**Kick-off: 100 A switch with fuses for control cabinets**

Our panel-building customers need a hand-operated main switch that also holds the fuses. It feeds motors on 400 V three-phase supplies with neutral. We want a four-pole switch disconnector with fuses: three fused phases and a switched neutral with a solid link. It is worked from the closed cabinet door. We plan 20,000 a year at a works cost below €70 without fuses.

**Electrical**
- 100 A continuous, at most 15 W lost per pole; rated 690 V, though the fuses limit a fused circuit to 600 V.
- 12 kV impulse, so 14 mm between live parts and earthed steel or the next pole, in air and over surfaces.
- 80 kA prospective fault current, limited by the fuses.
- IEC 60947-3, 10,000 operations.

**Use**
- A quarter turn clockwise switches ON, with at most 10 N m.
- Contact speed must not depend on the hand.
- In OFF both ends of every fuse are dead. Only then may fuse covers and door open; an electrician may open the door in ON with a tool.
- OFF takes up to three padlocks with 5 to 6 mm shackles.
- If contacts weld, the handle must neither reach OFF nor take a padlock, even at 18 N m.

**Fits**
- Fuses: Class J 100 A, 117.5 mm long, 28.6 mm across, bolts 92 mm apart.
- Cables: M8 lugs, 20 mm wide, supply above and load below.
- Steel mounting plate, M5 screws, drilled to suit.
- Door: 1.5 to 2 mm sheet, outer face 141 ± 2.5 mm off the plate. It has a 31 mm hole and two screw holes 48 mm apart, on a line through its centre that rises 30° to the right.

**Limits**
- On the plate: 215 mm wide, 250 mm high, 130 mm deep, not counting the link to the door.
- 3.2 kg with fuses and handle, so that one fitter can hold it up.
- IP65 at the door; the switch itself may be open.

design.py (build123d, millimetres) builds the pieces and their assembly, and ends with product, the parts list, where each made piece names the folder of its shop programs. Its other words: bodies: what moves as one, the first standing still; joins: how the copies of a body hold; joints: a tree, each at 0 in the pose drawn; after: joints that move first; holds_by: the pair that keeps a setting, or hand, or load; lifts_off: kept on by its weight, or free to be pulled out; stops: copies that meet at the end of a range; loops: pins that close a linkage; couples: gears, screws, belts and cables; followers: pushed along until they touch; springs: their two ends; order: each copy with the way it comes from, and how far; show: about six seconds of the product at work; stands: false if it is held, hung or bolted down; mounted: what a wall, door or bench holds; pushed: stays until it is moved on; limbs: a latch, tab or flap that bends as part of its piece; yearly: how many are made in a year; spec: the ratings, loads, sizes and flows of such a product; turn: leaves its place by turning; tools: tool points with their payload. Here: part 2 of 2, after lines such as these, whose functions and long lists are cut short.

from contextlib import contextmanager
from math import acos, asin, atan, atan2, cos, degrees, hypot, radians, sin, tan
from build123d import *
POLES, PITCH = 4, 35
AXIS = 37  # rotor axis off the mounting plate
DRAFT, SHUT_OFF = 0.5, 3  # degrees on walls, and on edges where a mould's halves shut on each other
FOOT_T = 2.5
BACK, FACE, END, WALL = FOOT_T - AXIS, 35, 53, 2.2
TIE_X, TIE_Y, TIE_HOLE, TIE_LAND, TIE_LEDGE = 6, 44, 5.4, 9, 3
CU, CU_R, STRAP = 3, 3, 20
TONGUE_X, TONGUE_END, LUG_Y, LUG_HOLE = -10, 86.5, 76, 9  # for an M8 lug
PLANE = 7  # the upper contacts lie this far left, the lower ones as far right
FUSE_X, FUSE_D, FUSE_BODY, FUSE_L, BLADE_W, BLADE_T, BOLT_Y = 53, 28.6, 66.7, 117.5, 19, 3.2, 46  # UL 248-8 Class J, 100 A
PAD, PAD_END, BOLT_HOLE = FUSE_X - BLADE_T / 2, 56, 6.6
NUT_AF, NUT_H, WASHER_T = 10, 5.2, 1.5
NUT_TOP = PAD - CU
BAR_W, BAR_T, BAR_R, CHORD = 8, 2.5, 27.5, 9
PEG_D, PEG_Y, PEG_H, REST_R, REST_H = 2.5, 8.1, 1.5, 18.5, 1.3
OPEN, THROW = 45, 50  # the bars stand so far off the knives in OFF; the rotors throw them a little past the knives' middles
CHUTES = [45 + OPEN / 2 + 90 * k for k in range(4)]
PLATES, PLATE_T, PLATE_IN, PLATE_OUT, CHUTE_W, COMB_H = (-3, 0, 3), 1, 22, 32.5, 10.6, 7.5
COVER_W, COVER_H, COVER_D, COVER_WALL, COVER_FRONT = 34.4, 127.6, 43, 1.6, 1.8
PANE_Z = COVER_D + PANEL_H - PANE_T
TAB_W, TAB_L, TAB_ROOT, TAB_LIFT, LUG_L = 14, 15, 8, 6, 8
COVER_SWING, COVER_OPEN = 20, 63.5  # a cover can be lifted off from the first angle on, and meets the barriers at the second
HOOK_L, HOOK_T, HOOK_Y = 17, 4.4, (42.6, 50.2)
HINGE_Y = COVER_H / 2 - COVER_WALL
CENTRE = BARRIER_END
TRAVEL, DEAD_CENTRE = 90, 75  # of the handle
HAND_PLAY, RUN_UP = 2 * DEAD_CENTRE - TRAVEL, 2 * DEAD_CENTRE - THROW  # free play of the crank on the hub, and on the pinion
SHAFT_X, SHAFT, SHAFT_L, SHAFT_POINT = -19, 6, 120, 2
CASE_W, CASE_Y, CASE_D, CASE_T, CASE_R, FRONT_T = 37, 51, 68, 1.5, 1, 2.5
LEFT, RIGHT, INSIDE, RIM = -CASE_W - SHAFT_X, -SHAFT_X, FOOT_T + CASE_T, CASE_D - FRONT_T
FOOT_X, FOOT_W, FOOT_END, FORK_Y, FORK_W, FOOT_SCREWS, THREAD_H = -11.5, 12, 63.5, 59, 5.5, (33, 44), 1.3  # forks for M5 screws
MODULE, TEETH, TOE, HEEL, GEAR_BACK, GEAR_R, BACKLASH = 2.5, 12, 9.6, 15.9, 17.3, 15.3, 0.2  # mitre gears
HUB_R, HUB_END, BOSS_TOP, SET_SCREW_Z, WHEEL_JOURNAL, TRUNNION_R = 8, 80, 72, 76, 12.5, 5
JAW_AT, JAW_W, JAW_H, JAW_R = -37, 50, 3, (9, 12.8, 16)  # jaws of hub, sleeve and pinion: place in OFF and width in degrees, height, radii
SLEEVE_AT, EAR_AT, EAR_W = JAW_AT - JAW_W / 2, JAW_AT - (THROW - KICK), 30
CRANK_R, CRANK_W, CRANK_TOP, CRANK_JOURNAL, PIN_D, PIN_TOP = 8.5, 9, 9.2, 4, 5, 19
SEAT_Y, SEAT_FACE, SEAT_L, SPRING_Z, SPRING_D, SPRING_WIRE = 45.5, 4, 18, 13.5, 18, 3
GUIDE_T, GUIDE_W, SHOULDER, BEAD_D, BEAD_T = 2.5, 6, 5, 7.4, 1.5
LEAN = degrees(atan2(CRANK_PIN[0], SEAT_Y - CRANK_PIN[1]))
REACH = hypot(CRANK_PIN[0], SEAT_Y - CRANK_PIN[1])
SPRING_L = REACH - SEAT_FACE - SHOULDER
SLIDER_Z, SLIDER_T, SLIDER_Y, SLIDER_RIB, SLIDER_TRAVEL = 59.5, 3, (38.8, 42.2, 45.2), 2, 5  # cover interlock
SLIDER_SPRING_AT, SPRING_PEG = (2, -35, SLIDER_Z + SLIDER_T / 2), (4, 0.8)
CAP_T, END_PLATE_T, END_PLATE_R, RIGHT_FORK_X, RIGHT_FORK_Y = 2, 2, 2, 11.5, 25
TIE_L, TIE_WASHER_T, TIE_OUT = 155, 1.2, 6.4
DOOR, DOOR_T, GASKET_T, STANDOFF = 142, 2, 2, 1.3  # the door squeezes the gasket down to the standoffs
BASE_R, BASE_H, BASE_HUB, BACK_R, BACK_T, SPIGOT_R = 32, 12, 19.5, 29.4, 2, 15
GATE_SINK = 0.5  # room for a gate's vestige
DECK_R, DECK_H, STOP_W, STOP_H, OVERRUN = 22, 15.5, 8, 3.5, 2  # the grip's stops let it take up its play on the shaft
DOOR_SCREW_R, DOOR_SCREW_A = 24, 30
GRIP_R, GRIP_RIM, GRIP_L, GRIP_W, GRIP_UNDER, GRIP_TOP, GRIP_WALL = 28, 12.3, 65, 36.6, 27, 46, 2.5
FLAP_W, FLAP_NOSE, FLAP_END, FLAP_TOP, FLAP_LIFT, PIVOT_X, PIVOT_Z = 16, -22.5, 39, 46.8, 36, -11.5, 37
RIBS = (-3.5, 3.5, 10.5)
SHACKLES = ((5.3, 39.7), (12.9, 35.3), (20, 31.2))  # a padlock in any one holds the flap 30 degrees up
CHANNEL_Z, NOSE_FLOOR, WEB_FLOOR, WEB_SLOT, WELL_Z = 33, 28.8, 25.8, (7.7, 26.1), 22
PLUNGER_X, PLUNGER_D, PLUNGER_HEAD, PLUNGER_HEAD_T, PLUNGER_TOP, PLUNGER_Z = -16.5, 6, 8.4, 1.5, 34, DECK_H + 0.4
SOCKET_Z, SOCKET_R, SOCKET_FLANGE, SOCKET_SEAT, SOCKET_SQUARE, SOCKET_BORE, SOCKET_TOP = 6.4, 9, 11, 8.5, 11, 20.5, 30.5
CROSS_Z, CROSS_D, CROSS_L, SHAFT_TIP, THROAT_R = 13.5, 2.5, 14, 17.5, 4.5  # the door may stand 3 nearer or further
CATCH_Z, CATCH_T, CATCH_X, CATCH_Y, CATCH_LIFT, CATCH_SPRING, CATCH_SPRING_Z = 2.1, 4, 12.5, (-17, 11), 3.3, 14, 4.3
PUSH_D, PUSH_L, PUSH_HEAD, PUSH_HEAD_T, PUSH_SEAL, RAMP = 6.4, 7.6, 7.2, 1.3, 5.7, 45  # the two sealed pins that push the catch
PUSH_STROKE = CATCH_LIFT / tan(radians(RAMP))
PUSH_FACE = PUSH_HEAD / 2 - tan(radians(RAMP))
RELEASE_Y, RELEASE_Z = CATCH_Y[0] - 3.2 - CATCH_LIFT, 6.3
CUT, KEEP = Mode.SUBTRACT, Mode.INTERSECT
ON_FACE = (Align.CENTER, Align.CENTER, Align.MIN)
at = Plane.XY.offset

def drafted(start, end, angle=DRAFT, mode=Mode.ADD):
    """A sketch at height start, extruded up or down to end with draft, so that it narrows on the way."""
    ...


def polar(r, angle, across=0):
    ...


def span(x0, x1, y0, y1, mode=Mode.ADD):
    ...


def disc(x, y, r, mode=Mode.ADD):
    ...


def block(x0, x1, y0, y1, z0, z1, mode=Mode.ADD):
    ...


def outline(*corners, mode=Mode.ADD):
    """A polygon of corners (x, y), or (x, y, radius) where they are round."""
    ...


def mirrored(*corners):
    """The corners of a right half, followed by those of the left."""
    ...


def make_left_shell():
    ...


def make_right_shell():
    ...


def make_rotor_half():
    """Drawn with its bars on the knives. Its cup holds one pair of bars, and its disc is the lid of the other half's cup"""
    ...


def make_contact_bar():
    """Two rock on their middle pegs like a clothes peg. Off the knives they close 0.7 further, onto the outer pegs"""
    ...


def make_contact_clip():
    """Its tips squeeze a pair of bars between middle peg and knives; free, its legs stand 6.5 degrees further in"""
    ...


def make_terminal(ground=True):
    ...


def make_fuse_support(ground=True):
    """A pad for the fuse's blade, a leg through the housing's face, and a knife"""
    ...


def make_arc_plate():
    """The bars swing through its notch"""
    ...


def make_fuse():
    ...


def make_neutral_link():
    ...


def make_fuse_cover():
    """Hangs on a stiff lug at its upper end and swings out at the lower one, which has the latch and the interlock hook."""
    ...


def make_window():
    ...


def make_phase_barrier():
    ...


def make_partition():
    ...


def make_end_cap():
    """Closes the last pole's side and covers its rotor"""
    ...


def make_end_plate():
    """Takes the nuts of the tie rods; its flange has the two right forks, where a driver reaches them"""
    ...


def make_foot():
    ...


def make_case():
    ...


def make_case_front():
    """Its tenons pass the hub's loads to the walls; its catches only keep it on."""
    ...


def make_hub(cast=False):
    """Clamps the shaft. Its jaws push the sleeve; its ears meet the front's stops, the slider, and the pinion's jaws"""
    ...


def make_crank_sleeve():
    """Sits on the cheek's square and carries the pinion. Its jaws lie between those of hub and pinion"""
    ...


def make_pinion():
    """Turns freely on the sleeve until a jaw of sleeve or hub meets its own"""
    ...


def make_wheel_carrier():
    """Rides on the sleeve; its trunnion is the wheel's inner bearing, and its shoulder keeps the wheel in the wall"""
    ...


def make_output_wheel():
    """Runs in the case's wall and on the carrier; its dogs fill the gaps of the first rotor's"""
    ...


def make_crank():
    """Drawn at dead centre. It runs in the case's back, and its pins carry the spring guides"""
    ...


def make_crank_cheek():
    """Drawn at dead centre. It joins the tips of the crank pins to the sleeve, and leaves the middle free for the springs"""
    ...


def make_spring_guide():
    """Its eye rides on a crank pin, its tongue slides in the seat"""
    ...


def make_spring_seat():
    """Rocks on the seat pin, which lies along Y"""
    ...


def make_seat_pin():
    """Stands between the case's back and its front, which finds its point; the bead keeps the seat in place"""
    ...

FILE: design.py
def make_interlock_slider():
    """Its spring pushes a tooth into the hook of each cover; only in OFF does the hub's ear push it back"""
    top, spine, low = [-y for y in SLIDER_Y]
    (seat, y, _), nose, left = SLIDER_SPRING_AT, polar(JAW_R[2], EAR_AT)[0], LEFT + CASE_T + SLIDER_TRAVEL
    teeth = [RIGHT + i * PITCH + HOOK_T + 0.9 for i in range(POLES)]
    with BuildPart() as slider:
        with BuildSketch():
            outline((nose, -JAW_R[1] - 0.3), (nose, -20, 2), (left, top, 1), (left, spine, 1), (teeth[-1] + 9, spine), (teeth[-1] + 9, top, 1), (seat, top, 0.5),
                    (seat, y - 1.6), (seat + 8, y - 1.6, 1), (seat + 8, y + 1.6, 1), (seat, y + 1.6), (seat, y + 3.6, 0.5), (nose + 6, y + 3.6, 2), (nose + 6, -JAW_R[1] - 0.3, 2))
            for x in teeth:
                outline((x, spine), (x, low + 0.8), (x + 0.8, low), (x + 7, low), (x + 9, spine))
        extrude(amount=SLIDER_T)
        block(left + 1, teeth[-1] + 8, top, spine, 0, -SLIDER_RIB)
    return slider.part


def make_shaft():
    with BuildPart() as shaft:
        with BuildSketch():
            RectangleRounded(SHAFT, SHAFT, 0.4)
        extrude(amount=-SHAFT_L)
        with BuildSketch(Plane.XZ):  # point
            outline((SHAFT_POINT, 0), (SHAFT, 0), (SHAFT, SHAFT_POINT - SHAFT))
        revolve(axis=Axis.Z, mode=CUT)
        with Locations((0, 0, CROSS_Z - SHAFT_TIP)):
            Cylinder(CROSS_D / 2, 2 * SHAFT, rotation=(0, 90, 0), mode=CUT)
    return shaft.part


# ---------------------------------------------------------------- handle
def base_body():
    with BuildPart() as body:
        with BuildSketch(Plane.XZ):
            outline((0, 0), (BASE_R, 0), (BASE_R - 0.2, 7, 5), (GRIP_R + 0.3, BASE_H), (DECK_R + 0.1, BASE_H), (DECK_R, DECK_H),
                    (SOCKET_R + 2.1, DECK_H), (SOCKET_R + 2, BASE_HUB), (0, BASE_HUB))
        revolve(axis=Axis.Z)
    return body.part


def make_handle_base():
    roof, under_deck, bore = BASE_H - 2, DECK_H - 2.2, PUSH_D / 2 + 0.06
    with BuildPart() as base:
        add(base_body())
        with BuildSketch(at(BASE_H)):  # groove under the grip's rim, in which the vestige of its gate runs
            Circle(GRIP_R + 0.1)
            Circle(GRIP_R - 1.5, mode=CUT)
        extrude(amount=-GATE_SINK, mode=CUT)
        with BuildSketch(Plane.XZ):  # rebate for the back, and seats for the socket's flange and the O-ring
            outline((0, 0), (BACK_R + 0.1, 0), (BACK_R + 0.05, BACK_T), (BACK_R - 0.7, BACK_T), (BACK_R - 0.8, 6), (GRIP_R - 1.5, roof), (DECK_R - 2.1, roof),
                    (DECK_R - 2.2, under_deck), (SOCKET_R + 3.1, under_deck), (SOCKET_R + 3, SOCKET_SEAT), (SOCKET_R + 1.17, SOCKET_SEAT),
                    (SOCKET_R + 1.15, SOCKET_SEAT + 2), (SOCKET_R + 0.15, SOCKET_SEAT + 2), (SOCKET_R + 0.07, BASE_HUB), (0, BASE_HUB))
        revolve(axis=Axis.Z, mode=CUT)
        with drafted(under_deck, CATCH_Z + CATCH_T + 0.2):  # ribs over the catch
            with GridLocations(2 * CATCH_X - 2.5, 26, 2, 2):
                Rectangle(1.8, 12)
        with drafted(under_deck, CATCH_Z + CATCH_T + PUSH_HEAD_T):  # wall of the plunger's pocket
            disc(PLUNGER_X, 0, bore + 2)
        with drafted(roof, BACK_T):
            with PolarLocations(DOOR_SCREW_R, 2, DOOR_SCREW_A):
                Circle(4.2)
                span(0, 5.2, -2.5, 2.5)
        with drafted(BACK_T, BASE_H - 1.2, mode=CUT), PolarLocations(DOOR_SCREW_R, 2, DOOR_SCREW_A):
            Circle(1.4)
        with drafted(DECK_H, DECK_H + STOP_H):  # stops for the grip
            for angle, s in ((OVERRUN, 1), (-TRAVEL - OVERRUN, -1)):
                with Locations(Rot(0, 0, angle)):
                    span(DECK_R - 8, DECK_R - 1.6, s * STOP_W / 2, s * (STOP_W / 2 + 3.5))
        with Locations((PLUNGER_X, 0, DECK_H)):  # the pocket's mouth is coned
            Cylinder(bore, 2 * DECK_H, mode=CUT)
            Cone(bore - 0.7, bore + 2.1, 2.8, mode=CUT)
        with drafted(roof, BACK_T + 0.1):  # guide of the release pin
            span(-bore - 1.8, bore + 1.8, RELEASE_Y - PUSH_HEAD_T - 0.04, 0.4 - BACK_R)
        with Locations((0, -BASE_R, RELEASE_Z)):
            Cylinder(bore, 20, rotation=(90, 0, 0), mode=CUT)
    return base.part


def make_base_back():
    """Guides the catch. Its funnel goes through the door and leads the shaft to a throat that is slit for the cross pin"""
    low, high = CATCH_Y
    with BuildPart() as back:
        with BuildSketch(Plane.XZ):
            outline((THROAT_R, BACK_T), (THROAT_R + 2.3, BACK_T), (CATCH_X, -2.9, BACK_T / 2), (CATCH_X + 0.1, BACK_T), (BACK_R, BACK_T), (BACK_R, 0),
                    (SPIGOT_R, 0, BACK_T / 2), (SPIGOT_R - 0.2, -6), (SPIGOT_R - 1.8, -6), (THROAT_R, BACK_T - 0.5))
        revolve(axis=Axis.Z)
        block(BACK_R - GATE_SINK, BASE_R, -BACK_R, BACK_R, 0, BACK_T, CUT)  # flat for the gate
        with drafted(-3, BACK_T, mode=CUT), PolarLocations(0, 2, 0, 180):
            Rectangle(CROSS_L + 1.2, CROSS_D + 0.7)
        with drafted(BACK_T, CATCH_T + CATCH_Z):
            span(-CATCH_X - 1.9, CATCH_X + 1.9, RELEASE_Y + CATCH_LIFT, high + CATCH_LIFT + 1.6)
            span(-CATCH_X - 0.2, CATCH_X + 0.2, low, high + CATCH_LIFT, CUT)
            span(-8, 8, 0, BACK_R, CUT)
            span(-2.25, 2.25, 0, -BACK_R, CUT)
            span(-CATCH_X - 1, PLUNGER_X - 3, 0, -PUSH_HEAD / 2 - 2)  # backs the lock pin's head against the ramp's thrust
            span(0, -BACK_R, -PUSH_HEAD / 2 - 0.1, CATCH_LIFT + 8.5, CUT)
        with drafted(BACK_T, BACK_T + 5):  # pocket for the catch's spring
            span(-4, 4, high + CATCH_LIFT + 2, high + CATCH_SPRING + 1.8)
            span(-2.4, 2.4, high, high + CATCH_SPRING, CUT)
        with PolarLocations(DOOR_SCREW_R, 2, DOOR_SCREW_A):
            Cylinder(3.6, 2 * STANDOFF)
            Cylinder(1.9, 2 * BACK_T, mode=CUT)
    return back.part


def make_door_catch():
    """In ON the cross pin stands in front of the upper edge of its window, whose back is a ramp for shutting the door.
    A padlock lifts it by its wing, so that the window's shoulders come behind the pin in OFF"""
    (low, high), half = CATCH_Y, CROSS_L / 2 + 0.6
    with BuildPart() as catch:
        with drafted(0, CATCH_T):
            outline(*mirrored((2, RELEASE_Y, 0.8), (2, low), (CATCH_X, low, 1), (CATCH_X, high, 1)))
            span(PLUNGER_X - 3, 0, PUSH_FACE - CATCH_T * tan(radians(RAMP)) + 0.4, 8)
        with drafted(CATCH_T, 0, mode=CUT):
            outline(*mirrored((THROAT_R + 0.1, -half - CATCH_LIFT, 1), (THROAT_R + 0.1, -CROSS_D / 2 - 0.4), (half, -CROSS_D / 2 - 0.4, 0.5), (half, THROAT_R, 0.5)))
        block(-1.1, 1.1, high - 1, high + 6, CATCH_SPRING_Z - CATCH_Z - 1, CATCH_SPRING_Z - CATCH_Z + 1)
        with BuildSketch(Plane.YZ):
            outline((THROAT_R - 1, CATCH_T + 0.5), (THROAT_R - 1, 0), (half, 0))
        extrude(amount=THROAT_R, both=True, mode=CUT)
        with BuildSketch(Plane.YZ.offset(-CATCH_X)):
            outline((PUSH_FACE, CATCH_T), (-1, CATCH_T), (-1, 0), (PUSH_FACE - CATCH_T * tan(radians(RAMP)), 0))
        extrude(amount=-CATCH_X, mode=CUT)
    return catch.part


def make_push_pin():
    """Lifts the catch and keeps the water out: one is pushed by a tool from below, the other by the plunger; both run in silicone grease"""
    r, head = PUSH_D / 2, PUSH_HEAD / 2
    with BuildPart() as pin:
        with BuildSketch():
            outline((0, 0), (PUSH_FACE, 0), (head, 1), (head, PUSH_HEAD_T), (r, PUSH_HEAD_T), (r, PUSH_SEAL - 1), (r - 1.15, PUSH_SEAL - 1),
                    (r - 1.15, PUSH_SEAL + 1), (r, PUSH_SEAL + 1), (r, PUSH_L), (0, PUSH_L))
        revolve(axis=Axis.Y)
    return pin.part


def make_door_gasket():
    with BuildPart() as gasket:  # closed-cell EPDM foam
        with BuildSketch():
            Circle(BASE_R - 0.5)
            Circle(SPIGOT_R + 2, mode=CUT)
            with PolarLocations(DOOR_SCREW_R, 2, DOOR_SCREW_A):
                Circle(3.9, mode=CUT)
        extrude(amount=-GASKET_T)
    return gasket.part


def make_socket():
    """Runs in the base and is keyed in the grip. Its slot takes the cross pin only if grip and switch agree"""
    with BuildPart() as socket:
        with BuildSketch(Plane.XZ):
            outline((0, SOCKET_Z), (SOCKET_FLANGE, SOCKET_Z), (SOCKET_FLANGE, SOCKET_SEAT - 0.1), (SOCKET_R, SOCKET_SEAT - 0.1), (SOCKET_R - 0.1, BASE_HUB), (0, BASE_HUB))
        revolve(axis=Axis.Z)
        with drafted(BASE_HUB, SOCKET_TOP):
            Rectangle(SOCKET_SQUARE, SOCKET_SQUARE)
        with drafted(SOCKET_Z, SOCKET_BORE, mode=CUT):
            Rectangle(SHAFT + 0.35, SHAFT + 0.35)
        with drafted(SOCKET_Z, SOCKET_BORE - 2.5, mode=CUT):
            Rectangle(CROSS_L + 0.6, CROSS_D + 0.5)
        with drafted(SOCKET_Z, SOCKET_Z + 2, 40, mode=CUT):
            Rectangle(SHAFT + 3.4, SHAFT + 3.4)
        with BuildSketch(Plane.XZ):  # blind M4, so that no water passes the seal
            outline((0, SOCKET_TOP), (2, SOCKET_TOP), (2, SOCKET_TOP - 6.6), (1.65, SOCKET_TOP - 6.6), (1.65, SOCKET_TOP - 7.8), (0, SOCKET_TOP - 8.8))
        revolve(axis=Axis.Z, mode=CUT)
    return socket.part


def grip_body(wall=0):
    """The cone and the arm over it, or with wall the room inside them."""
    with BuildPart() as body:
        with drafted(GRIP_RIM, GRIP_TOP - wall, 1):
            with Locations(((GRIP_L - GRIP_W / 2) / 2, 0)):
                SlotCenterToCenter(GRIP_L - GRIP_W / 2, GRIP_W - 2 * wall)
        fillet(body.edges().group_by(Axis.Z)[-1], 5.5 - wall)
        with Locations((0, 0, GRIP_RIM)):
            Cone(GRIP_R - wall, 17 - wall, 29.5, align=ON_FACE)
    return body.part


def grip_channel(wall=0):
    """The room for the flap, its nose and the plunger's spring."""
    with BuildPart() as channel:
        with drafted(CHANNEL_Z - 1.25 * wall, FLAP_TOP, -DRAFT):
            half, end = FLAP_W / 2 + 0.15 + wall, FLAP_END + 0.5 + wall
            outline((PIVOT_X, half), (end, half, 2.5 + wall), (end, -half, 2.5 + wall), (PIVOT_X, -half))
        with drafted(NOSE_FLOOR - wall, FLAP_TOP, -DRAFT):
            half = FLAP_W / 2 + 0.1 + wall
            outline((PIVOT_X + 3 + wall, half), (FLAP_NOSE - 0.6 - wall, half, half - 0.5), (FLAP_NOSE - 0.6 - wall, -half, half - 0.5), (PIVOT_X + 3 + wall, -half))
        with drafted(WEB_FLOOR - wall, CHANNEL_Z, -DRAFT):
            span(WEB_SLOT[0] - wall, WEB_SLOT[1] + wall, -2 - wall, 2 + wall)
        with drafted(WELL_Z - wall, CHANNEL_Z, -DRAFT):
            disc(PLUNGER_X, 0, PLUNGER_HEAD / 2 + 0.2 + 0.8 * wall)
    return channel.part


def finger_room():
    with BuildPart() as room:
        with drafted(GRIP_RIM, GRIP_UNDER, SHUT_OFF):
            span(0, GRIP_L + 2, -GRIP_W / 2 - 1, GRIP_W / 2 + 1)
            Circle(GRIP_R + 0.15, mode=CUT)
    return room.part


def make_grip():
    with BuildPart() as grip:
        add(grip_body())
        add(grip_body(GRIP_WALL), mode=CUT)
        add(grip_channel(2))
        with drafted(GRIP_TOP - 1, GRIP_RIM):  # wall that closes the cone under the arm
            Circle(GRIP_R + 1.2)
            Circle(GRIP_R - 1.9, mode=CUT)
            span(0, 40, -GRIP_W / 2 + 1, GRIP_W / 2 - 1, KEEP)
        with drafted(SOCKET_TOP, BASE_HUB + 0.25):  # key for the socket
            RectangleRounded(SOCKET_SQUARE + 6, SOCKET_SQUARE + 6, 3)
        with drafted(NOSE_FLOOR, PLUNGER_Z):  # guide of the plunger, tied to the cone by a rib
            disc(PLUNGER_X, 0, PLUNGER_D / 2 + 2.1)
            span(PLUNGER_X - 1, PLUNGER_X + 1, -GRIP_R, GRIP_R)
        with drafted(WEB_FLOOR - 1, PLUNGER_Z):  # lug between the base's stops
            span(DECK_R - 8, GRIP_R, -STOP_W / 2, STOP_W / 2)
            span(DECK_R - 6, DECK_R + 1, 2 - STOP_W / 2, STOP_W / 2 - 2, CUT)
        add(grip_body(), mode=KEEP)
        add(finger_room(), mode=CUT)
        add(grip_channel(), mode=CUT)
        with drafted(BASE_HUB, SOCKET_TOP, mode=CUT):
            Rectangle(SOCKET_SQUARE + 0.1, SOCKET_SQUARE + 0.1)
        Cylinder(2.2, GRIP_TOP, align=ON_FACE, mode=CUT)
        with Locations((PLUNGER_X, 0)):
            Cylinder(PLUNGER_D / 2 + 0.1, NOSE_FLOOR, align=ON_FACE, mode=CUT)
        with Locations((PIVOT_X, 0, PIVOT_Z)):
            Cylinder(1.47, 2 * GRIP_R, rotation=(90, 0, 0), mode=CUT)
    return grip.part


def make_padlock_flap():
    """Drawn with Y off the door. Lifted, its nose presses the plunger and its web shows three padlock holes."""
    skin = [(FLAP_NOSE, PLUNGER_TOP, 0.8), (FLAP_NOSE + 5, FLAP_TOP, 7), (FLAP_END + 1, FLAP_TOP)]
    with BuildPart() as flap:
        with drafted(0, FLAP_W / 2):
            outline(*skin, (FLAP_END + 1, FLAP_TOP - 2.5), (FLAP_NOSE + 6.8, FLAP_TOP - 2.5, 4.5), (FLAP_NOSE + 2.8, PLUNGER_TOP))
            for x in RIBS:
                disc(x, FLAP_TOP - 2, 3.1)
            span(RIBS[0] - 4, FLAP_END + 1, 0, FLAP_TOP - 2.5, CUT)
            disc(PIVOT_X, PIVOT_Z, PIVOT_Z - PLUNGER_TOP)
        mirror(about=Plane.XY)
        with BuildSketch(Plane.XZ):  # pointer
            half = FLAP_W / 2 + 0.2
            outline((FLAP_END, half, 3), (FLAP_NOSE, half, FLAP_W / 2), (FLAP_NOSE, -half, FLAP_W / 2), (FLAP_END, -half, 3))
        extrude(amount=-2 * FLAP_TOP, mode=KEEP)
        with BuildSketch():  # web
            outline((FLAP_NOSE + 1.5, PLUNGER_TOP), (PIVOT_X, PLUNGER_TOP), (-6, PIVOT_Z), (1, 36.2), (5, 34.4), (8, 33.4), (10.5, 30), (17, WEB_FLOOR, 3),
                    (23, WEB_FLOOR, 3), (WEB_SLOT[1] - 1, 30, 3), (WEB_SLOT[1] - 0.5, 35), (FLAP_END - 1, 39), (FLAP_END - 1, FLAP_TOP - 1.2), (FLAP_NOSE + 6, FLAP_TOP - 1.2, 6))
            with Locations(*SHACKLES):
                Circle(3.25, mode=CUT)
        extrude(amount=1.5, both=True)
        with Locations((PIVOT_X, PIVOT_Z)):
            Cylinder(1.6, 2 * FLAP_W, mode=CUT)
    return flap.part


def make_plunger():
    with BuildPart() as plunger:
        Cylinder(PLUNGER_D / 2, PLUNGER_TOP - PLUNGER_Z, align=ON_FACE)
        chamfer(plunger.edges().sort_by(Axis.Z)[0], 0.4)
        with Locations((0, 0, PLUNGER_TOP - PLUNGER_Z - PLUNGER_HEAD_T)):
            Cylinder(PLUNGER_HEAD / 2, PLUNGER_HEAD_T, align=ON_FACE)
    return plunger.part


# ---------------------------------------------------------------- springs and standard parts
# wire, outside diameter, active coils, free and fitted length
MAIN_SPRING = (SPRING_WIRE, SPRING_D, 6, 40.5, SPRING_L)
FLAP_SPRING = (0.6, 8, 3.5, 16, PLUNGER_TOP - PLUNGER_HEAD_T - WELL_Z)
LATCH_SPRING = (0.7, 4.5, 11, 18, CATCH_SPRING)
SLIDER_SPRING = (0.5, 6, 7, 28, RIGHT - CASE_T - SLIDER_SPRING_AT[0])


def tube(outside, bore, length):
    with BuildPart() as part:
        with BuildSketch():
            Circle(outside / 2)
            if bore:
                Circle(bore / 2, mode=CUT)
        extrude(amount=length)
    return part.part


def make_spring(wire, outside, coils, free, fitted):
    return tube(outside, outside - 2 * wire, fitted)


def screw(d, length, head, high, key=0, sunk=False):
    """A screw with a hexagon head, or with a socket for that key in a domed or countersunk one."""
    with BuildPart() as part:
        if key:
            with BuildSketch(Plane.XZ):
                top = [(d / 2, -high), (head / 2, 0), (0, 0)] if sunk else [(d / 2, 0), (head / 2, 0), (head / 2, high * 0.6, high / 2), (d / 2, high), (0, high)]
                outline((0, -length), (d / 2 - 0.4, -length), (d / 2, 0.4 - length), *top)
            revolve(axis=Axis.Z)
            with BuildSketch(at(0 if sunk else high)):
                RegularPolygon(key / 2, 6, major_radius=False)
            extrude(amount=-0.6 * high, mode=CUT)
        else:
            add(tube(d, 0, -length))
            with BuildSketch():
                RegularPolygon(head / 2, 6, major_radius=False)
            extrude(amount=high)
    return part.part


def make_nut(d, flats, high):
    with BuildPart() as nut:
        with BuildSketch():
            RegularPolygon(flats / 2, 6, major_radius=False)
            Circle(d / 2, mode=CUT)
        extrude(amount=high)
    return nut.part


def make_clinch_nut():
    with BuildPart() as nut:
        add([tube(8.7, 5, 2), tube(6.4, 5, -0.9)])
    return nut.part


# ---------------------------------------------------------------- places
def side(x):
    return Location(Plane((x, -AXIS, CENTRE), x_dir=(0, -1, 0), z_dir=(-1, 0, 0)))


def front(x, depth):
    return Location(Plane((x, -depth, CENTRE), x_dir=(1, 0, 0), z_dir=(0, -1, 0)))


FLIP, HALF_TURN = Rot(180, 0, 0), Rot(0, 0, 180)
POLE_X = [(i + 0.5) * PITCH for i in range(POLES)]
ENDS = [side(x) * turn for x in POLE_X for turn in (Pos(), FLIP)]  # upper and lower end of each pole
ROTORS = [side(x) * Rot(0, 0, OPEN) * turn for x in POLE_X for turn in (Pos(), FLIP)]
SEAMS = [side(i * PITCH) for i in range(1, POLES)]
BOLTS = [front(x, AXIS + PAD + (BLADE_T if i else CU)) * Pos(0, s * BOLT_Y) for i, x in enumerate(POLE_X) for s in (1, -1)]
TIES = [side(POLES * PITCH + CAP_T + END_PLATE_T) * Pos(TIE_X, s * TIE_Y) * FLIP for s in (1, -1)]
CASE, HANDLE, OFF = front(SHAFT_X, 0), front(SHAFT_X, DOOR), Rot(0, 0, DEAD_CENTRE)
SEATS = [CASE * turn * Pos(0, SEAT_Y, SPRING_Z) * Rot(0, 0, LEAN) for turn in (Pos(), HALF_TURN)]
DOWN = Rot(90, 0, 0)
PUSH_PINS = [HANDLE * Pos(0, RELEASE_Y, RELEASE_Z) * HALF_TURN, HANDLE * Pos(PLUNGER_X, 0, CATCH_Z + CATCH_T) * DOWN]  # release, and lock

if __name__ == "__main__":
    left_shell, right_shell, rotor_half, bar, clip = make_left_shell(), make_right_shell(), make_rotor_half(), make_contact_bar(), make_contact_clip()
    terminal, support, arc_plate, fuse, cover, window = make_terminal(), make_fuse_support(), make_arc_plate(), make_fuse(), make_fuse_cover(), make_window()
    barrier, partition, foot, nut, clinch_nut = make_phase_barrier(), make_partition(), make_foot(), make_nut(6, NUT_AF, NUT_H), make_clinch_nut()
    guide, seat, seat_pin, main_spring = make_spring_guide(), make_spring_seat(), make_seat_pin(), make_spring(*MAIN_SPRING)
    washer, fuse_screw, tie_washer = tube(14, 6.4, WASHER_T), screw(6, 16, 10, 4), tube(11, 5.3, TIE_WASHER_T)
    tie_rod, tie_nut, push_pin = tube(5, 0, -TIE_L), make_nut(5, 8, 4.7), make_push_pin()
    foot_screw, door_screw = screw(3, 6, 6.7, 1.85, 2, sunk=True), screw(3.5, 13, 6.6, 2.9, 2.5)
    assembly = Compound(children=[
        *[side(x) * left_shell for x in POLE_X],  # Left shell
        *[side(x) * FLIP * right_shell for x in POLE_X],  # Right shell
        *[place * rotor_half for place in ROTORS],  # Rotor half
        *[place * Pos(0, 0, PLANE) * Rot(0, a, 0) * Pos(0, 0, -BAR_T - PEG_H) * bar for place in ROTORS for a in (0, 180)],  # Contact bar
        *[place * Pos(0, CHORD - BAR_W / 2, PLANE) * Rot(0, 90, 0) * HALF_TURN * clip for place in ROTORS],  # Contact clip
        *[place * terminal for place in ENDS],  # Terminal
        *[place * support for place in ENDS],  # Fuse support
        *[side(x) * Rot(0, 0, a - 90) * Pos(y, 0) * Rot(0, -90 if a < 180 else 90, 0) * arc_plate for x in POLE_X for a in CHUTES for y in PLATES],  # Arc plate
        *[place * Pos(NUT_TOP - NUT_H, BOLT_Y) * Rot(0, 90, 0) * nut for place in ENDS],  # Fuse nut
        front(POLE_X[0], AXIS + PAD) * make_neutral_link(),  # Neutral link-1
        *[front(x, AXIS + PAD) * fuse for x in POLE_X[1:]],  # Fuse
        *[place * washer for place in BOLTS],  # Spring washer
        *[place * Pos(0, 0, WASHER_T) * fuse_screw for place in BOLTS],  # Fuse screw
        *[front(x, AXIS + FACE) * cover for x in POLE_X],  # Fuse cover
        *[front(x, AXIS + FACE + PANE_Z) * window for x in POLE_X],  # Window
        *[place * turn * barrier for place in SEAMS for turn in (Pos(), FLIP)],  # Phase barrier
        *[place * partition for place in SEAMS],  # Partition
        side(POLES * PITCH) * FLIP * make_end_cap(),  # End cap-1
        front(POLES * PITCH, 0) * make_end_plate(),  # End plate-1
        *[place * tie_washer for place in TIES],  # Tie washer
        *[place * Pos(0, 0, TIE_OUT) * tie_rod for place in TIES],  # Tie rod
        *[place * Pos(0, 0, TIE_WASHER_T) * tie_nut for place in TIES],  # Tie nut
        *[side(-CASE_T) * Pos(TIE_X, s * TIE_Y) * clinch_nut for s in (1, -1)],  # Clinch nut
        CASE * make_case(),  # Case-1
        CASE * make_case_front(),  # Case front-1
        *[CASE * Pos(FOOT_X, 0) * turn * foot for turn in (Pos(), HALF_TURN)],  # Foot
        *[CASE * Pos(FOOT_X, s * y) * FLIP * foot_screw for s in (1, -1) for y in FOOT_SCREWS],  # Foot screw
        CASE * make_hub(),  # Hub-1
        CASE * Rot(0, 0, SLEEVE_AT) * make_crank_sleeve(),  # Crank sleeve-1
        CASE * Pos(0, 0, AXIS) * make_pinion(),  # Pinion-1
        CASE * Pos(0, 0, AXIS) * make_wheel_carrier(),  # Wheel carrier-1
        side(SHAFT_X) * FLIP * make_output_wheel(),  # Output wheel-1
        CASE * OFF * make_crank(),  # Crank-1
        CASE * OFF * make_crank_cheek(),  # Crank cheek-1
        *[place * Pos(0, -REACH) * guide for place in SEATS],  # Spring guide
        *[place * DOWN * seat for place in SEATS],  # Spring seat
        *[place * DOWN * Pos(0, 0, SEAT_FACE) * main_spring for place in SEATS],  # Main spring
        *[CASE * Pos(0, s * SEAT_Y, FOOT_T) * seat_pin for s in (1, -1)],  # Seat pin
        CASE * Pos(0, 0, SLIDER_Z) * make_interlock_slider(),  # Interlock slider-1
        CASE * Pos(*SLIDER_SPRING_AT) * Rot(0, 90, 0) * make_spring(*SLIDER_SPRING),  # Slider spring-1
        HANDLE * Pos(0, 0, SHAFT_TIP) * make_shaft(),  # Shaft-1
        HANDLE * Pos(-CROSS_L / 2, 0, CROSS_Z) * Rot(0, 90, 0) * tube(CROSS_D, CROSS_D - 1, CROSS_L),  # Cross pin-1
        CASE * Pos(0, SHAFT / 2 + 4, SET_SCREW_Z) * Rot(-90, 0, 0) * tube(4, 0, -4),  # Set screw-1
        HANDLE * make_handle_base(),  # Handle base-1
        HANDLE * make_base_back(),  # Base back-1
        HANDLE * Pos(0, 0, CATCH_Z) * make_door_catch(),  # Door catch-1
        HANDLE * Pos(0, CATCH_Y[1] + CATCH_SPRING, CATCH_SPRING_Z) * DOWN * make_spring(*LATCH_SPRING),  # Catch spring-1
        *[place * push_pin for place in PUSH_PINS],  # Push pin
        *[place * Pos(0, PUSH_SEAL) * DOWN * Torus(2.75, 0.75) for place in PUSH_PINS],  # Pin seal
        HANDLE * make_door_gasket(),  # Door gasket-1
        *[HANDLE * Pos(*polar(DOOR_SCREW_R, DOOR_SCREW_A + a), -STANDOFF - DOOR_T) * FLIP * door_screw for a in (0, 180)],  # Door screw
        HANDLE * make_socket(),  # Socket-1
        HANDLE * Pos(0, 0, SOCKET_SEAT + 1) * Torus(SOCKET_R + 0.75, 0.75),  # Hub seal-1
        HANDLE * make_grip(),  # Grip-1
        HANDLE * Pos(0, 0, CHANNEL_Z) * screw(4, 8, 7.6, 2.2, 2.5),  # Grip screw-1
        HANDLE * DOWN * make_padlock_flap(),  # Padlock flap-1
        HANDLE * Pos(PIVOT_X, 14, PIVOT_Z) * DOWN * tube(3, 0, 28),  # Flap pin-1
        HANDLE * Pos(PLUNGER_X, 0, PLUNGER_Z) * make_plunger(),  # Plunger-1
        HANDLE * Pos(PLUNGER_X, 0, WELL_Z) * make_spring(*FLAP_SPRING),  # Flap spring-1
    ])


# ---------------------------------------------------------------- product
def spot(place, x=0, y=0, z=0):
    return [round(v, 3) for v in (place * Pos(x, y, z)).position]


def copies(name, count, group=0):
    return [f"{name}-{group * count + k + 1}" for k in range(count)]


def made(name, material, finish, **more):
    return {name: {"folder": name.lower().replace(" ", "_"), "material": material, "finish": finish, **more}}


def put(what, way=None, travel=40):
    return {"put": [what] if isinstance(what, str) else what, **({"from": way, "travel": travel} if way else {})}


def thread(d, pitch, start, end, male=False):
    return {"male": male, "d": d, "pitch": pitch, "from": start, "to": end}


TO_RIGHT, TO_LEFT, TO_FRONT, TO_BACK, UP, UNDER = [1, 0, 0], [-1, 0, 0], [0, -1, 0], [0, 1, 0], [0, 0, 1], [0, 0, -1]


def rotor_steps(k):
    """Two bars and their clip go into a rotor half."""
    s = 1 if k % 2 else -1
    pair = [put(f"Contact bar-{2 * k - 1}"), put(f"Contact bar-{2 * k}", [-s, 0, 0], 10), put(f"Contact clip-{k}", [0, -s, -s], 20)]
    return [{"group": f"pair {k}", "steps": pair}, put(f"Rotor half-{k}"), put(f"@pair {k}", [-s, 0, 0], 20)]


def pole_steps(i):
    n = i + 1
    rotor = [{"group": f"half {n}", "steps": rotor_steps(2 * n)}, *rotor_steps(2 * n - 1), put(f"@half {n}", TO_LEFT)]
    inside = [f"@rotor {n}", copies("Arc plate", 12, i), copies("Fuse nut", 2, i), copies("Terminal", 2, i), copies("Fuse support", 2, i), f"Right shell-{n}"]
    pole = [{"group": f"rotor {n}", "steps": rotor}, put(f"Left shell-{n}"), *[put(what, TO_RIGHT, 45) for what in inside]]
    return [{"group": f"pole {n}", "steps": pole}, *[put(f"Partition-{i}", TO_RIGHT, 140)] * (i > 0), put(f"@pole {n}", TO_RIGHT, 145 - i * PITCH)]


def cover_hinge(n):
    return spot(front(POLE_X[n - 1], AXIS + FACE), 0, HINGE_Y, -LUG_L)


def spring_steps(k):
    way = [a - b for a, b in zip(spot(SEATS[k - 1], 0, 1), spot(SEATS[k - 1]))]
    strut = [put(f"Spring guide-{k}"), put(f"Main spring-{k}", way), put(f"Spring seat-{k}", way)]
    return [{"group": f"strut {k}", "steps": strut}, put(f"@strut {k}", TO_FRONT, 70)]


GREY, DARK, BLACK = "#8b9494 plastic", "#585c5b plastic", "#2f2f30 plastic"
NYLON, COPPER, STEEL = "PA6-GF30 V0", "copper ETP", "steel DC01"
ROTOR_BODY = copies("Rotor half", 8) + copies("Contact bar", 16) + copies("Contact clip", 8)
CLEAR_COVERS = (3, 4)

product = {
    "name": "Four-pole switch fuse, 100 A",
    "yearly": 20000,
    "pieces": {
        **made("Left shell", NYLON, DARK), **made("Right shell", NYLON, DARK), **made("Rotor half", NYLON, "#d9d5c7 plastic"),
        **made("Contact bar", COPPER, "silver"), **made("Contact clip", "stainless spring steel 301", "stainless steel", flexible=True),
        **made("Terminal", COPPER, "silver"), **made("Fuse support", COPPER, "silver"), **made("Neutral link", COPPER, "silver"),
        **made("Arc plate", STEEL, "nickel"), **made("Fuse cover", "PC V0", GREY), **made("Window", "PC V0", "clear"),
        **made("Phase barrier", "PC V0", DARK), **made("Partition", "PP V0", DARK, flexible=True), **made("End cap", NYLON, DARK),
        **made("End plate", STEEL, "zinc steel"), **made("Foot", STEEL, "zinc steel"),
        **made("Case", STEEL, "zinc steel", threads=[thread(3, 0.5, [FOOT_X, s * y, FOOT_T], [FOOT_X, s * y, INSIDE + THREAD_H]) for s in (1, -1) for y in FOOT_SCREWS]),
        **made("Case front", NYLON, "#666b6b plastic"), **made("Hub", "zinc", "zinc"), **made("Output wheel", "zinc", "zinc"), **made("Crank", "zinc", "zinc"),
        **made("Crank cheek", "zinc", "zinc"), **made("Crank sleeve", "zinc", "zinc"), **made("Pinion", "zinc", "zinc"),
        **made("Wheel carrier", "PA6-GF30", BLACK), **made("Slider spring", "stainless steel 304", "stainless steel"),
        **made("Spring guide", STEEL, "zinc steel"), **made("Spring seat", "PA6-GF30", BLACK), **made("Main spring", "spring steel", "blackened steel"),
        **made("Seat pin", "bolt steel 23MnB4", "zinc steel"), **made("Interlock slider", NYLON, "#d9d5c7 plastic"), **made("Shaft", "alloy steel 42CrMo4", "zinc steel"),
        **made("Handle base", "PA6-GF30", BLACK), **made("Base back", "PA6-GF30", BLACK), **made("Door catch", "zinc", "zinc"),
        **made("Catch spring", "stainless steel 304", "stainless steel"), **made("Door gasket", "foam", "black rubber"), **made("Socket", "zinc", "zinc"),
        **made("Grip", "PA6-GF30", BLACK), **made("Padlock flap", "PA6-GF30", "#e2383f plastic"), **made("Plunger", "bolt steel 23MnB4", "zinc steel"),
        **made("Flap spring", "stainless steel 304", "stainless steel"), **made("Push pin", "PA6-GF30", BLACK),
        "Fuse": {"bought": "Class J fuse 100 A 600 V", "finish": "#6b6a68 plastic", "material": "copper", "grams": 150},
        "Spring washer": {"bought": "conical spring washer DIN 6796 for M6", "finish": "zinc steel", "material": "spring steel", "grams": 1.4},
        "Fuse screw": {"bought": "ISO4017 M6x16"}, "Fuse nut": {"bought": "ISO4032 M6"},
        "Tie washer": {"bought": "conical spring washer DIN 6796 for M5", "finish": "zinc steel", "material": "spring steel", "grams": 0.7},
        # thread locker holds both ends of the tie rods, and the set and grip screws; it is not listed as a join
        "Tie rod": {"bought": f"ROD M5x{TIE_L}"}, "Tie nut": {"bought": "ISO4032 M5"},
        "Clinch nut": {"bought": "CLINCH M5"}, "Foot screw": {"bought": "ISO10642 M3x6"}, "Set screw": {"bought": "ISO4026 M4x4"},
        # both pins are drawn at their fitted size; free, the slotted one is 2.8 across and the grooved one's ridges 3.2
        "Cross pin": {"bought": "spring pin ISO 8752 2.5 x 14", "finish": "blackened steel", "material": "spring steel", "grams": 0.4},
        "Flap pin": {"bought": "grooved pin ISO 8745 3 x 28", "finish": "stainless steel", "material": "stainless steel", "grams": 1.5},
        "Grip screw": {"bought": "ISO7380 M4x8"},
        "Door screw": {"bought": "TAPPING 3.5x13"}, "Hub seal": {"bought": "ORING 18x1.5"}, "Pin seal": {"bought": "ORING 4x1.5"},
    },

    "bodies": {
        "frame": ["Case-1"],
        "handle": ["Grip-1", "Socket-1", "Grip screw-1", "Flap pin-1", "Shaft-1", "Cross pin-1", "Set screw-1", "Hub-1"],
        "crank": ["Crank-1", "Crank cheek-1", "Crank sleeve-1"], "pinion": ["Pinion-1"],
        "rotors": ["Output wheel-1", *ROTOR_BODY], "slider": ["Interlock slider-1"],
        **{f"seat {k}": [f"Spring seat-{k}", f"Seat pin-{k}"] for k in (1, 2)}, **{f"guide {k}": [f"Spring guide-{k}", f"Main spring-{k}"] for k in (1, 2)},
        "flap": ["Padlock flap-1"], "plunger": ["Plunger-1", "Flap spring-1"], "catch": ["Door catch-1"],
        "release": ["Push pin-1", "Pin seal-1"], "lock pin": ["Push pin-2", "Pin seal-2"],
        **{f"cover {n}": [f"Fuse cover-{n}", f"Window-{n}"] for n in CLEAR_COVERS},
    },
    "joins": [
        *[[f"Window-{n}", f"Fuse cover-{n}", "snap"] for n in range(1, POLES + 1)],
        *[[f"Fuse cover-{n}", f"{hand} shell-{n}", "snap"] for n in range(1, POLES + 1) if n not in CLEAR_COVERS for hand in ("Left", "Right")],
        *[[f"Phase barrier-{k + 1}", shell, "snap"] for k in range(6) for shell in (f"Right shell-{k // 2 + 1}", f"Left shell-{k // 2 + 2}")],
        *[[nut, "Case-1", "press"] for nut in copies("Clinch nut", 2)],
        ["Case front-1", "Case-1", "snap"], ["Cross pin-1", "Shaft-1", "press"], ["Flap pin-1", "Grip-1", "press"],
        # both welds are ultrasonic, their energy directors left out
        ["Base back-1", "Handle base-1", "weld"], *[[*copies("Rotor half", 2, i), "weld"] for i in range(POLES)],
        ["Door gasket-1", "Handle base-1", "glue"],  # self-adhesive
    ],
    "joints": [
        {"name": "handle", "type": "hinge", "on": "frame", "moves": "handle", "at": spot(HANDLE), "axis": TO_BACK, "range": [0, TRAVEL], "after": {"snap": 0}},
        # the crank's free play on the hub: once the handle has passed dead centre, the springs run through it whatever the hand does
        {"name": "snap", "type": "hinge", "on": "handle", "moves": "crank", "at": spot(CASE, z=AXIS), "axis": TO_BACK, "range": [0, HAND_PLAY], "after": {"handle": TRAVEL}},
        {"name": "pinion", "type": "hinge", "on": "frame", "moves": "pinion", "at": spot(CASE, z=AXIS + HEEL), "axis": TO_BACK, "range": [0, THROW]},
        {"name": "contacts", "type": "hinge", "on": "frame", "moves": "rotors", "at": spot(side(0)), "axis": TO_RIGHT, "range": [0, THROW]},
        {"name": "interlock", "type": "slide", "on": "frame", "moves": "slider", "at": spot(CASE, RIGHT, -SLIDER_Y[1], SLIDER_Z), "axis": TO_LEFT, "range": [0, SLIDER_TRAVEL]},
        *[{"name": f"seat {k}", "type": "hinge", "on": "frame", "moves": f"seat {k}", "at": spot(place), "axis": TO_BACK} for k, place in enumerate(SEATS, 1)],
        *[{"name": f"guide {k}", "type": "slide", "on": f"seat {k}", "moves": f"guide {k}", "at": spot(place, 0, -REACH / 2),
           "axis": [a - b for a, b in zip(spot(place, 0, 1), spot(place))], "range": [0, REACH - SEAT_Y + CRANK_R]} for k, place in enumerate(SEATS, 1)],
        # flap and covers move only in OFF: in ON the base's face blocks the plunger, and the slider the covers' hooks
        {"name": "flap", "type": "hinge", "on": "handle", "moves": "flap", "at": spot(HANDLE, PIVOT_X, 0, PIVOT_Z), "axis": UNDER, "range": [0, FLAP_LIFT], "holds_by": "hand"},
        {"name": "plunger", "type": "slide", "on": "handle", "moves": "plunger", "at": spot(HANDLE, PLUNGER_X, 0, WELL_Z), "axis": TO_BACK, "range": [0, PUSH_STROKE + PLUNGER_Z - CATCH_Z - CATCH_T - PUSH_L]},
        {"name": "lock pin", "type": "slide", "on": "frame", "moves": "lock pin", "at": spot(PUSH_PINS[1], 0, PUSH_SEAL), "axis": TO_BACK, "range": [0, PUSH_STROKE]},
        {"name": "door catch", "type": "slide", "on": "frame", "moves": "catch", "at": spot(HANDLE, 0, 0, CATCH_Z), "axis": UP, "range": [0, CATCH_LIFT]},
        {"name": "release", "type": "slide", "on": "frame", "moves": "release", "at": spot(PUSH_PINS[0], 0, PUSH_SEAL), "axis": UP, "range": [0, CATCH_LIFT], "holds_by": "hand"},
        *[{"name": f"cover {n}", "type": "hinge", "on": "frame", "moves": f"cover {n}", "at": cover_hinge(n), "axis": TO_LEFT,
           "range": [0, COVER_OPEN], "lifts_off": True, "holds_by": "hand", "after": {f"tab {n}": TAB_LIFT}} for n in CLEAR_COVERS],
    ],
    "limbs": [{"name": f"tab {n}", "of": f"Fuse cover-{n}", "box": [[-TAB_W / 2 - 0.5, -COVER_H / 2 - 3, -TAB_L - 1], [TAB_W / 2 + 0.5, -COVER_H / 2 + 3, TAB_ROOT]],
               "at": spot(front(POLE_X[n - 1], AXIS + FACE), 0, 1 - COVER_H / 2, TAB_ROOT), "axis": TO_LEFT, "range": [0, TAB_LIFT]} for n in CLEAR_COVERS],
    "stops": [
        *[{"joint": "handle", "at": a, "between": ["Hub-1", "Case front-1"]} for a in (0, TRAVEL)],
        *[{"joint": "snap", "at": a, "between": ["Crank sleeve-1", "Hub-1"]} for a in (0, HAND_PLAY)],
        {"joint": "interlock", "at": SLIDER_TRAVEL, "between": ["Interlock slider-1", "Case-1"]},
        *[{"joint": "contacts", "at": a, "between": ["Rotor half-1", "Right shell-1"]} for a in (0, THROW)],
        *[{"joint": f"cover {n}", "at": COVER_OPEN, "between": [f"Fuse cover-{n}", f"Phase barrier-{2 * n - 3}"]} for n in CLEAR_COVERS],
        *[{"joint": "flap", "at": a, "between": ["Padlock flap-1", "Grip-1"]} for a in (0, FLAP_LIFT)],
        *[{"joint": "door catch", "at": a, "between": ["Door catch-1", "Base back-1"]} for a in (0, CATCH_LIFT)],
        {"joint": "release", "at": 0, "between": ["Push pin-1", "Handle base-1"]}, {"joint": "release", "at": CATCH_LIFT, "between": ["Push pin-1", "Base back-1"]},
    ],
    "loops": [{"between": [f"guide {k}", "crank"], "at": spot(place, 0, -REACH), "axis": TO_BACK} for k, place in enumerate(SEATS, 1)],
    "couples": [{"follows": "contacts", "drive": "pinion", "ratio": 1, "between": ["Output wheel-1", "Pinion-1"]}],
    "followers": [
        {"joint": "pinion", "between": ["Pinion-1", "Crank sleeve-1", "Hub-1"], "pushed": True},
        {"joint": "interlock", "between": ["Interlock slider-1", "Hub-1"], "toward": 1},
        {"joint": "plunger", "between": ["Plunger-1", "Padlock flap-1"], "toward": -1},
        {"joint": "lock pin", "between": ["Push pin-2", "Plunger-1"], "toward": -1},
        {"joint": "door catch", "between": ["Door catch-1", "Push pin-1", "Push pin-2"], "toward": -1},
    ],
    "springs": [
        *[{"copy": f"Main spring-{k}", "from": [f"seat {k}", spot(place, 0, -SEAT_FACE)], "to": [f"guide {k}", spot(place, 0, SHOULDER - REACH)]} for k, place in enumerate(SEATS, 1)],
        {"copy": "Slider spring-1", "from": ["frame", spot(CASE, RIGHT - CASE_T, *SLIDER_SPRING_AT[1:])], "to": ["slider", spot(CASE, *SLIDER_SPRING_AT)]},
        {"copy": "Flap spring-1", "from": ["handle", spot(HANDLE, PLUNGER_X, 0, WELL_Z)], "to": ["plunger", spot(HANDLE, PLUNGER_X, 0, PLUNGER_TOP - PLUNGER_HEAD_T)]},
        {"copy": "Catch spring-1", "from": ["frame", spot(HANDLE, 0, CATCH_Y[1] + CATCH_SPRING, CATCH_SPRING_Z)], "to": ["catch", spot(HANDLE, 0, CATCH_Y[1], CATCH_SPRING_Z)]},
    ],
    "order": [
        put("Case-1"), put(copies("Clinch nut", 2), TO_LEFT, 6), put(copies("Foot", 2), TO_BACK, 10), put(copies("Foot screw", 4), TO_BACK, 10),
        put("Crank-1", TO_FRONT, 70), *spring_steps(1), *spring_steps(2), put(copies("Seat pin", 2), TO_FRONT, 70),
        put("Crank cheek-1", TO_FRONT, 70), {"group": "wheel", "steps": [put("Output wheel-1"), put("Wheel carrier-1", TO_LEFT, 10)]},
        {"put": ["@wheel"], "path": [[-5, 0, 0], [0, -50, 0]]}, put("Pinion-1", TO_FRONT, 30), put("Crank sleeve-1", TO_FRONT, 50), put("Hub-1", TO_FRONT, 20),
        {"group": "slider", "steps": [put("Interlock slider-1"), put("Slider spring-1", TO_RIGHT, 10)]}, put("@slider", TO_FRONT, 25), put("Case front-1", TO_FRONT, 30),
        *[step for i in range(POLES) for step in pole_steps(i)],
        put("End cap-1", TO_RIGHT, 10), put("End plate-1", TO_RIGHT, 30), put(copies("Tie rod", 2), TO_RIGHT, 155),
        put(copies("Tie washer", 2), TO_RIGHT, 10), put(copies("Tie nut", 2), TO_RIGHT, 10),
        put(["Neutral link-1", *copies("Fuse", 3)], TO_FRONT), put(copies("Spring washer", 8), TO_FRONT), put(copies("Fuse screw", 8), TO_FRONT),
        *[step for n in range(1, POLES + 1) for step in (
            {"group": f"cover {n}", "steps": [put(f"Fuse cover-{n}"), put(f"Window-{n}", TO_FRONT, 15)]},
            {**put(f"@cover {n}", [0, -cos(radians(COVER_SWING)), sin(radians(COVER_SWING))], 65), "turn": {"at": cover_hinge(n), "axis": TO_LEFT, "angle": COVER_SWING}})],
        put(copies("Phase barrier", 6)[::2], UP), put(copies("Phase barrier", 6)[1::2], UNDER),
        {"group": "shaft", "steps": [put("Shaft-1"), put("Cross pin-1", TO_RIGHT, 15)]}, put("@shaft", TO_FRONT, 100), put("Set screw-1", UP, 10),
        {"group": "door handle", "steps": [  # the fitter puts the door screws in through the door
            {"group": "release", "steps": [put("Push pin-1"), put("Pin seal-1", UNDER, 5)]},
            {"group": "lock pin", "steps": [put("Push pin-2"), put("Pin seal-2", TO_FRONT, 5)]},
            put("Handle base-1"), {"put": ["@release"], "path": [[0, 0, 8.5], [0, 15, 0]]}, put("@lock pin", TO_BACK, 20),
            put("Hub seal-1", TO_BACK, 20), put("Socket-1", TO_BACK), put("Grip-1", TO_FRONT), put("Grip screw-1", TO_FRONT),
            put("Flap spring-1", TO_FRONT), put("Plunger-1", TO_FRONT), put("Padlock flap-1", TO_FRONT), put("Flap pin-1", UP),
            {"group": "door lock", "steps": [put("Door catch-1"), put("Catch spring-1", UP, 20), put("Base back-1", TO_BACK, 15)]},
            put("@door lock", TO_BACK, 15), put("Door gasket-1", TO_BACK, 15), put(copies("Door screw", 2), TO_BACK, 20)]},
        put("@door handle", TO_FRONT),
    ],
    "show": [
        *[{"move": {"handle": handle, "snap": snap}, "seconds": seconds} for handle, snap, seconds in (
            (DEAD_CENTRE + 3, 0, 1), (DEAD_CENTRE + 3, HAND_PLAY, 0.1), (TRAVEL, HAND_PLAY, 0.1), (TRAVEL, HAND_PLAY, 0.4),
            (TRAVEL - DEAD_CENTRE - 3, HAND_PLAY, 1), (TRAVEL - DEAD_CENTRE - 3, 0, 0.1), (0, 0, 0.1))],
        {"move": {"flap": FLAP_LIFT}, "seconds": 0.8},
        {"move": {"tab 4": TAB_LIFT}, "seconds": 0.3}, {"move": {"cover 4": 2 * COVER_SWING}, "seconds": 0.9}, {"move": {"cover 4": 0}, "seconds": 0.8}, {"move": {"tab 4": 0, "flap": 0}, "seconds": 0.6},
    ],
    "stands": False,
    "mounted": ["Foot-1", "Foot-2", "End plate-1", "Door screw-1", "Door screw-2"],  # the forks also earth case, rods and shaft to the mounting plate
    "spec": {
        # the switch is for 690 V, its Class J fuses for 600 V; the open switch is IP00, the handle is sealed in its door
        "volts": 690, "amps": 100, "hz": 50, "ka": 80, "bil_kv": 12, "watts_lost": 48, "cooling": "natural air", "ip": 0, "grams": 2620,
        "loads": [{"joint": "handle", "newton_metres": 10}],
        "mates": [
            *[[f"Terminal-{k + 1}", "lug M8", spot(place, TONGUE_X + CU, LUG_Y), TO_BACK] for k, place in enumerate(ENDS)],
            ["Foot-1", "M5 fork"], ["Foot-2", "M5 fork"], ["End plate-1", "M5 fork"], ["Fuse support-3", "Class J 100 A"], ["Base back-1", "door hole 31"],
        ],
        "swap": {"pull": TO_FRONT, "grip": "Fuse-3", "release": "screws", "live": False, "tools": True},
    },
}
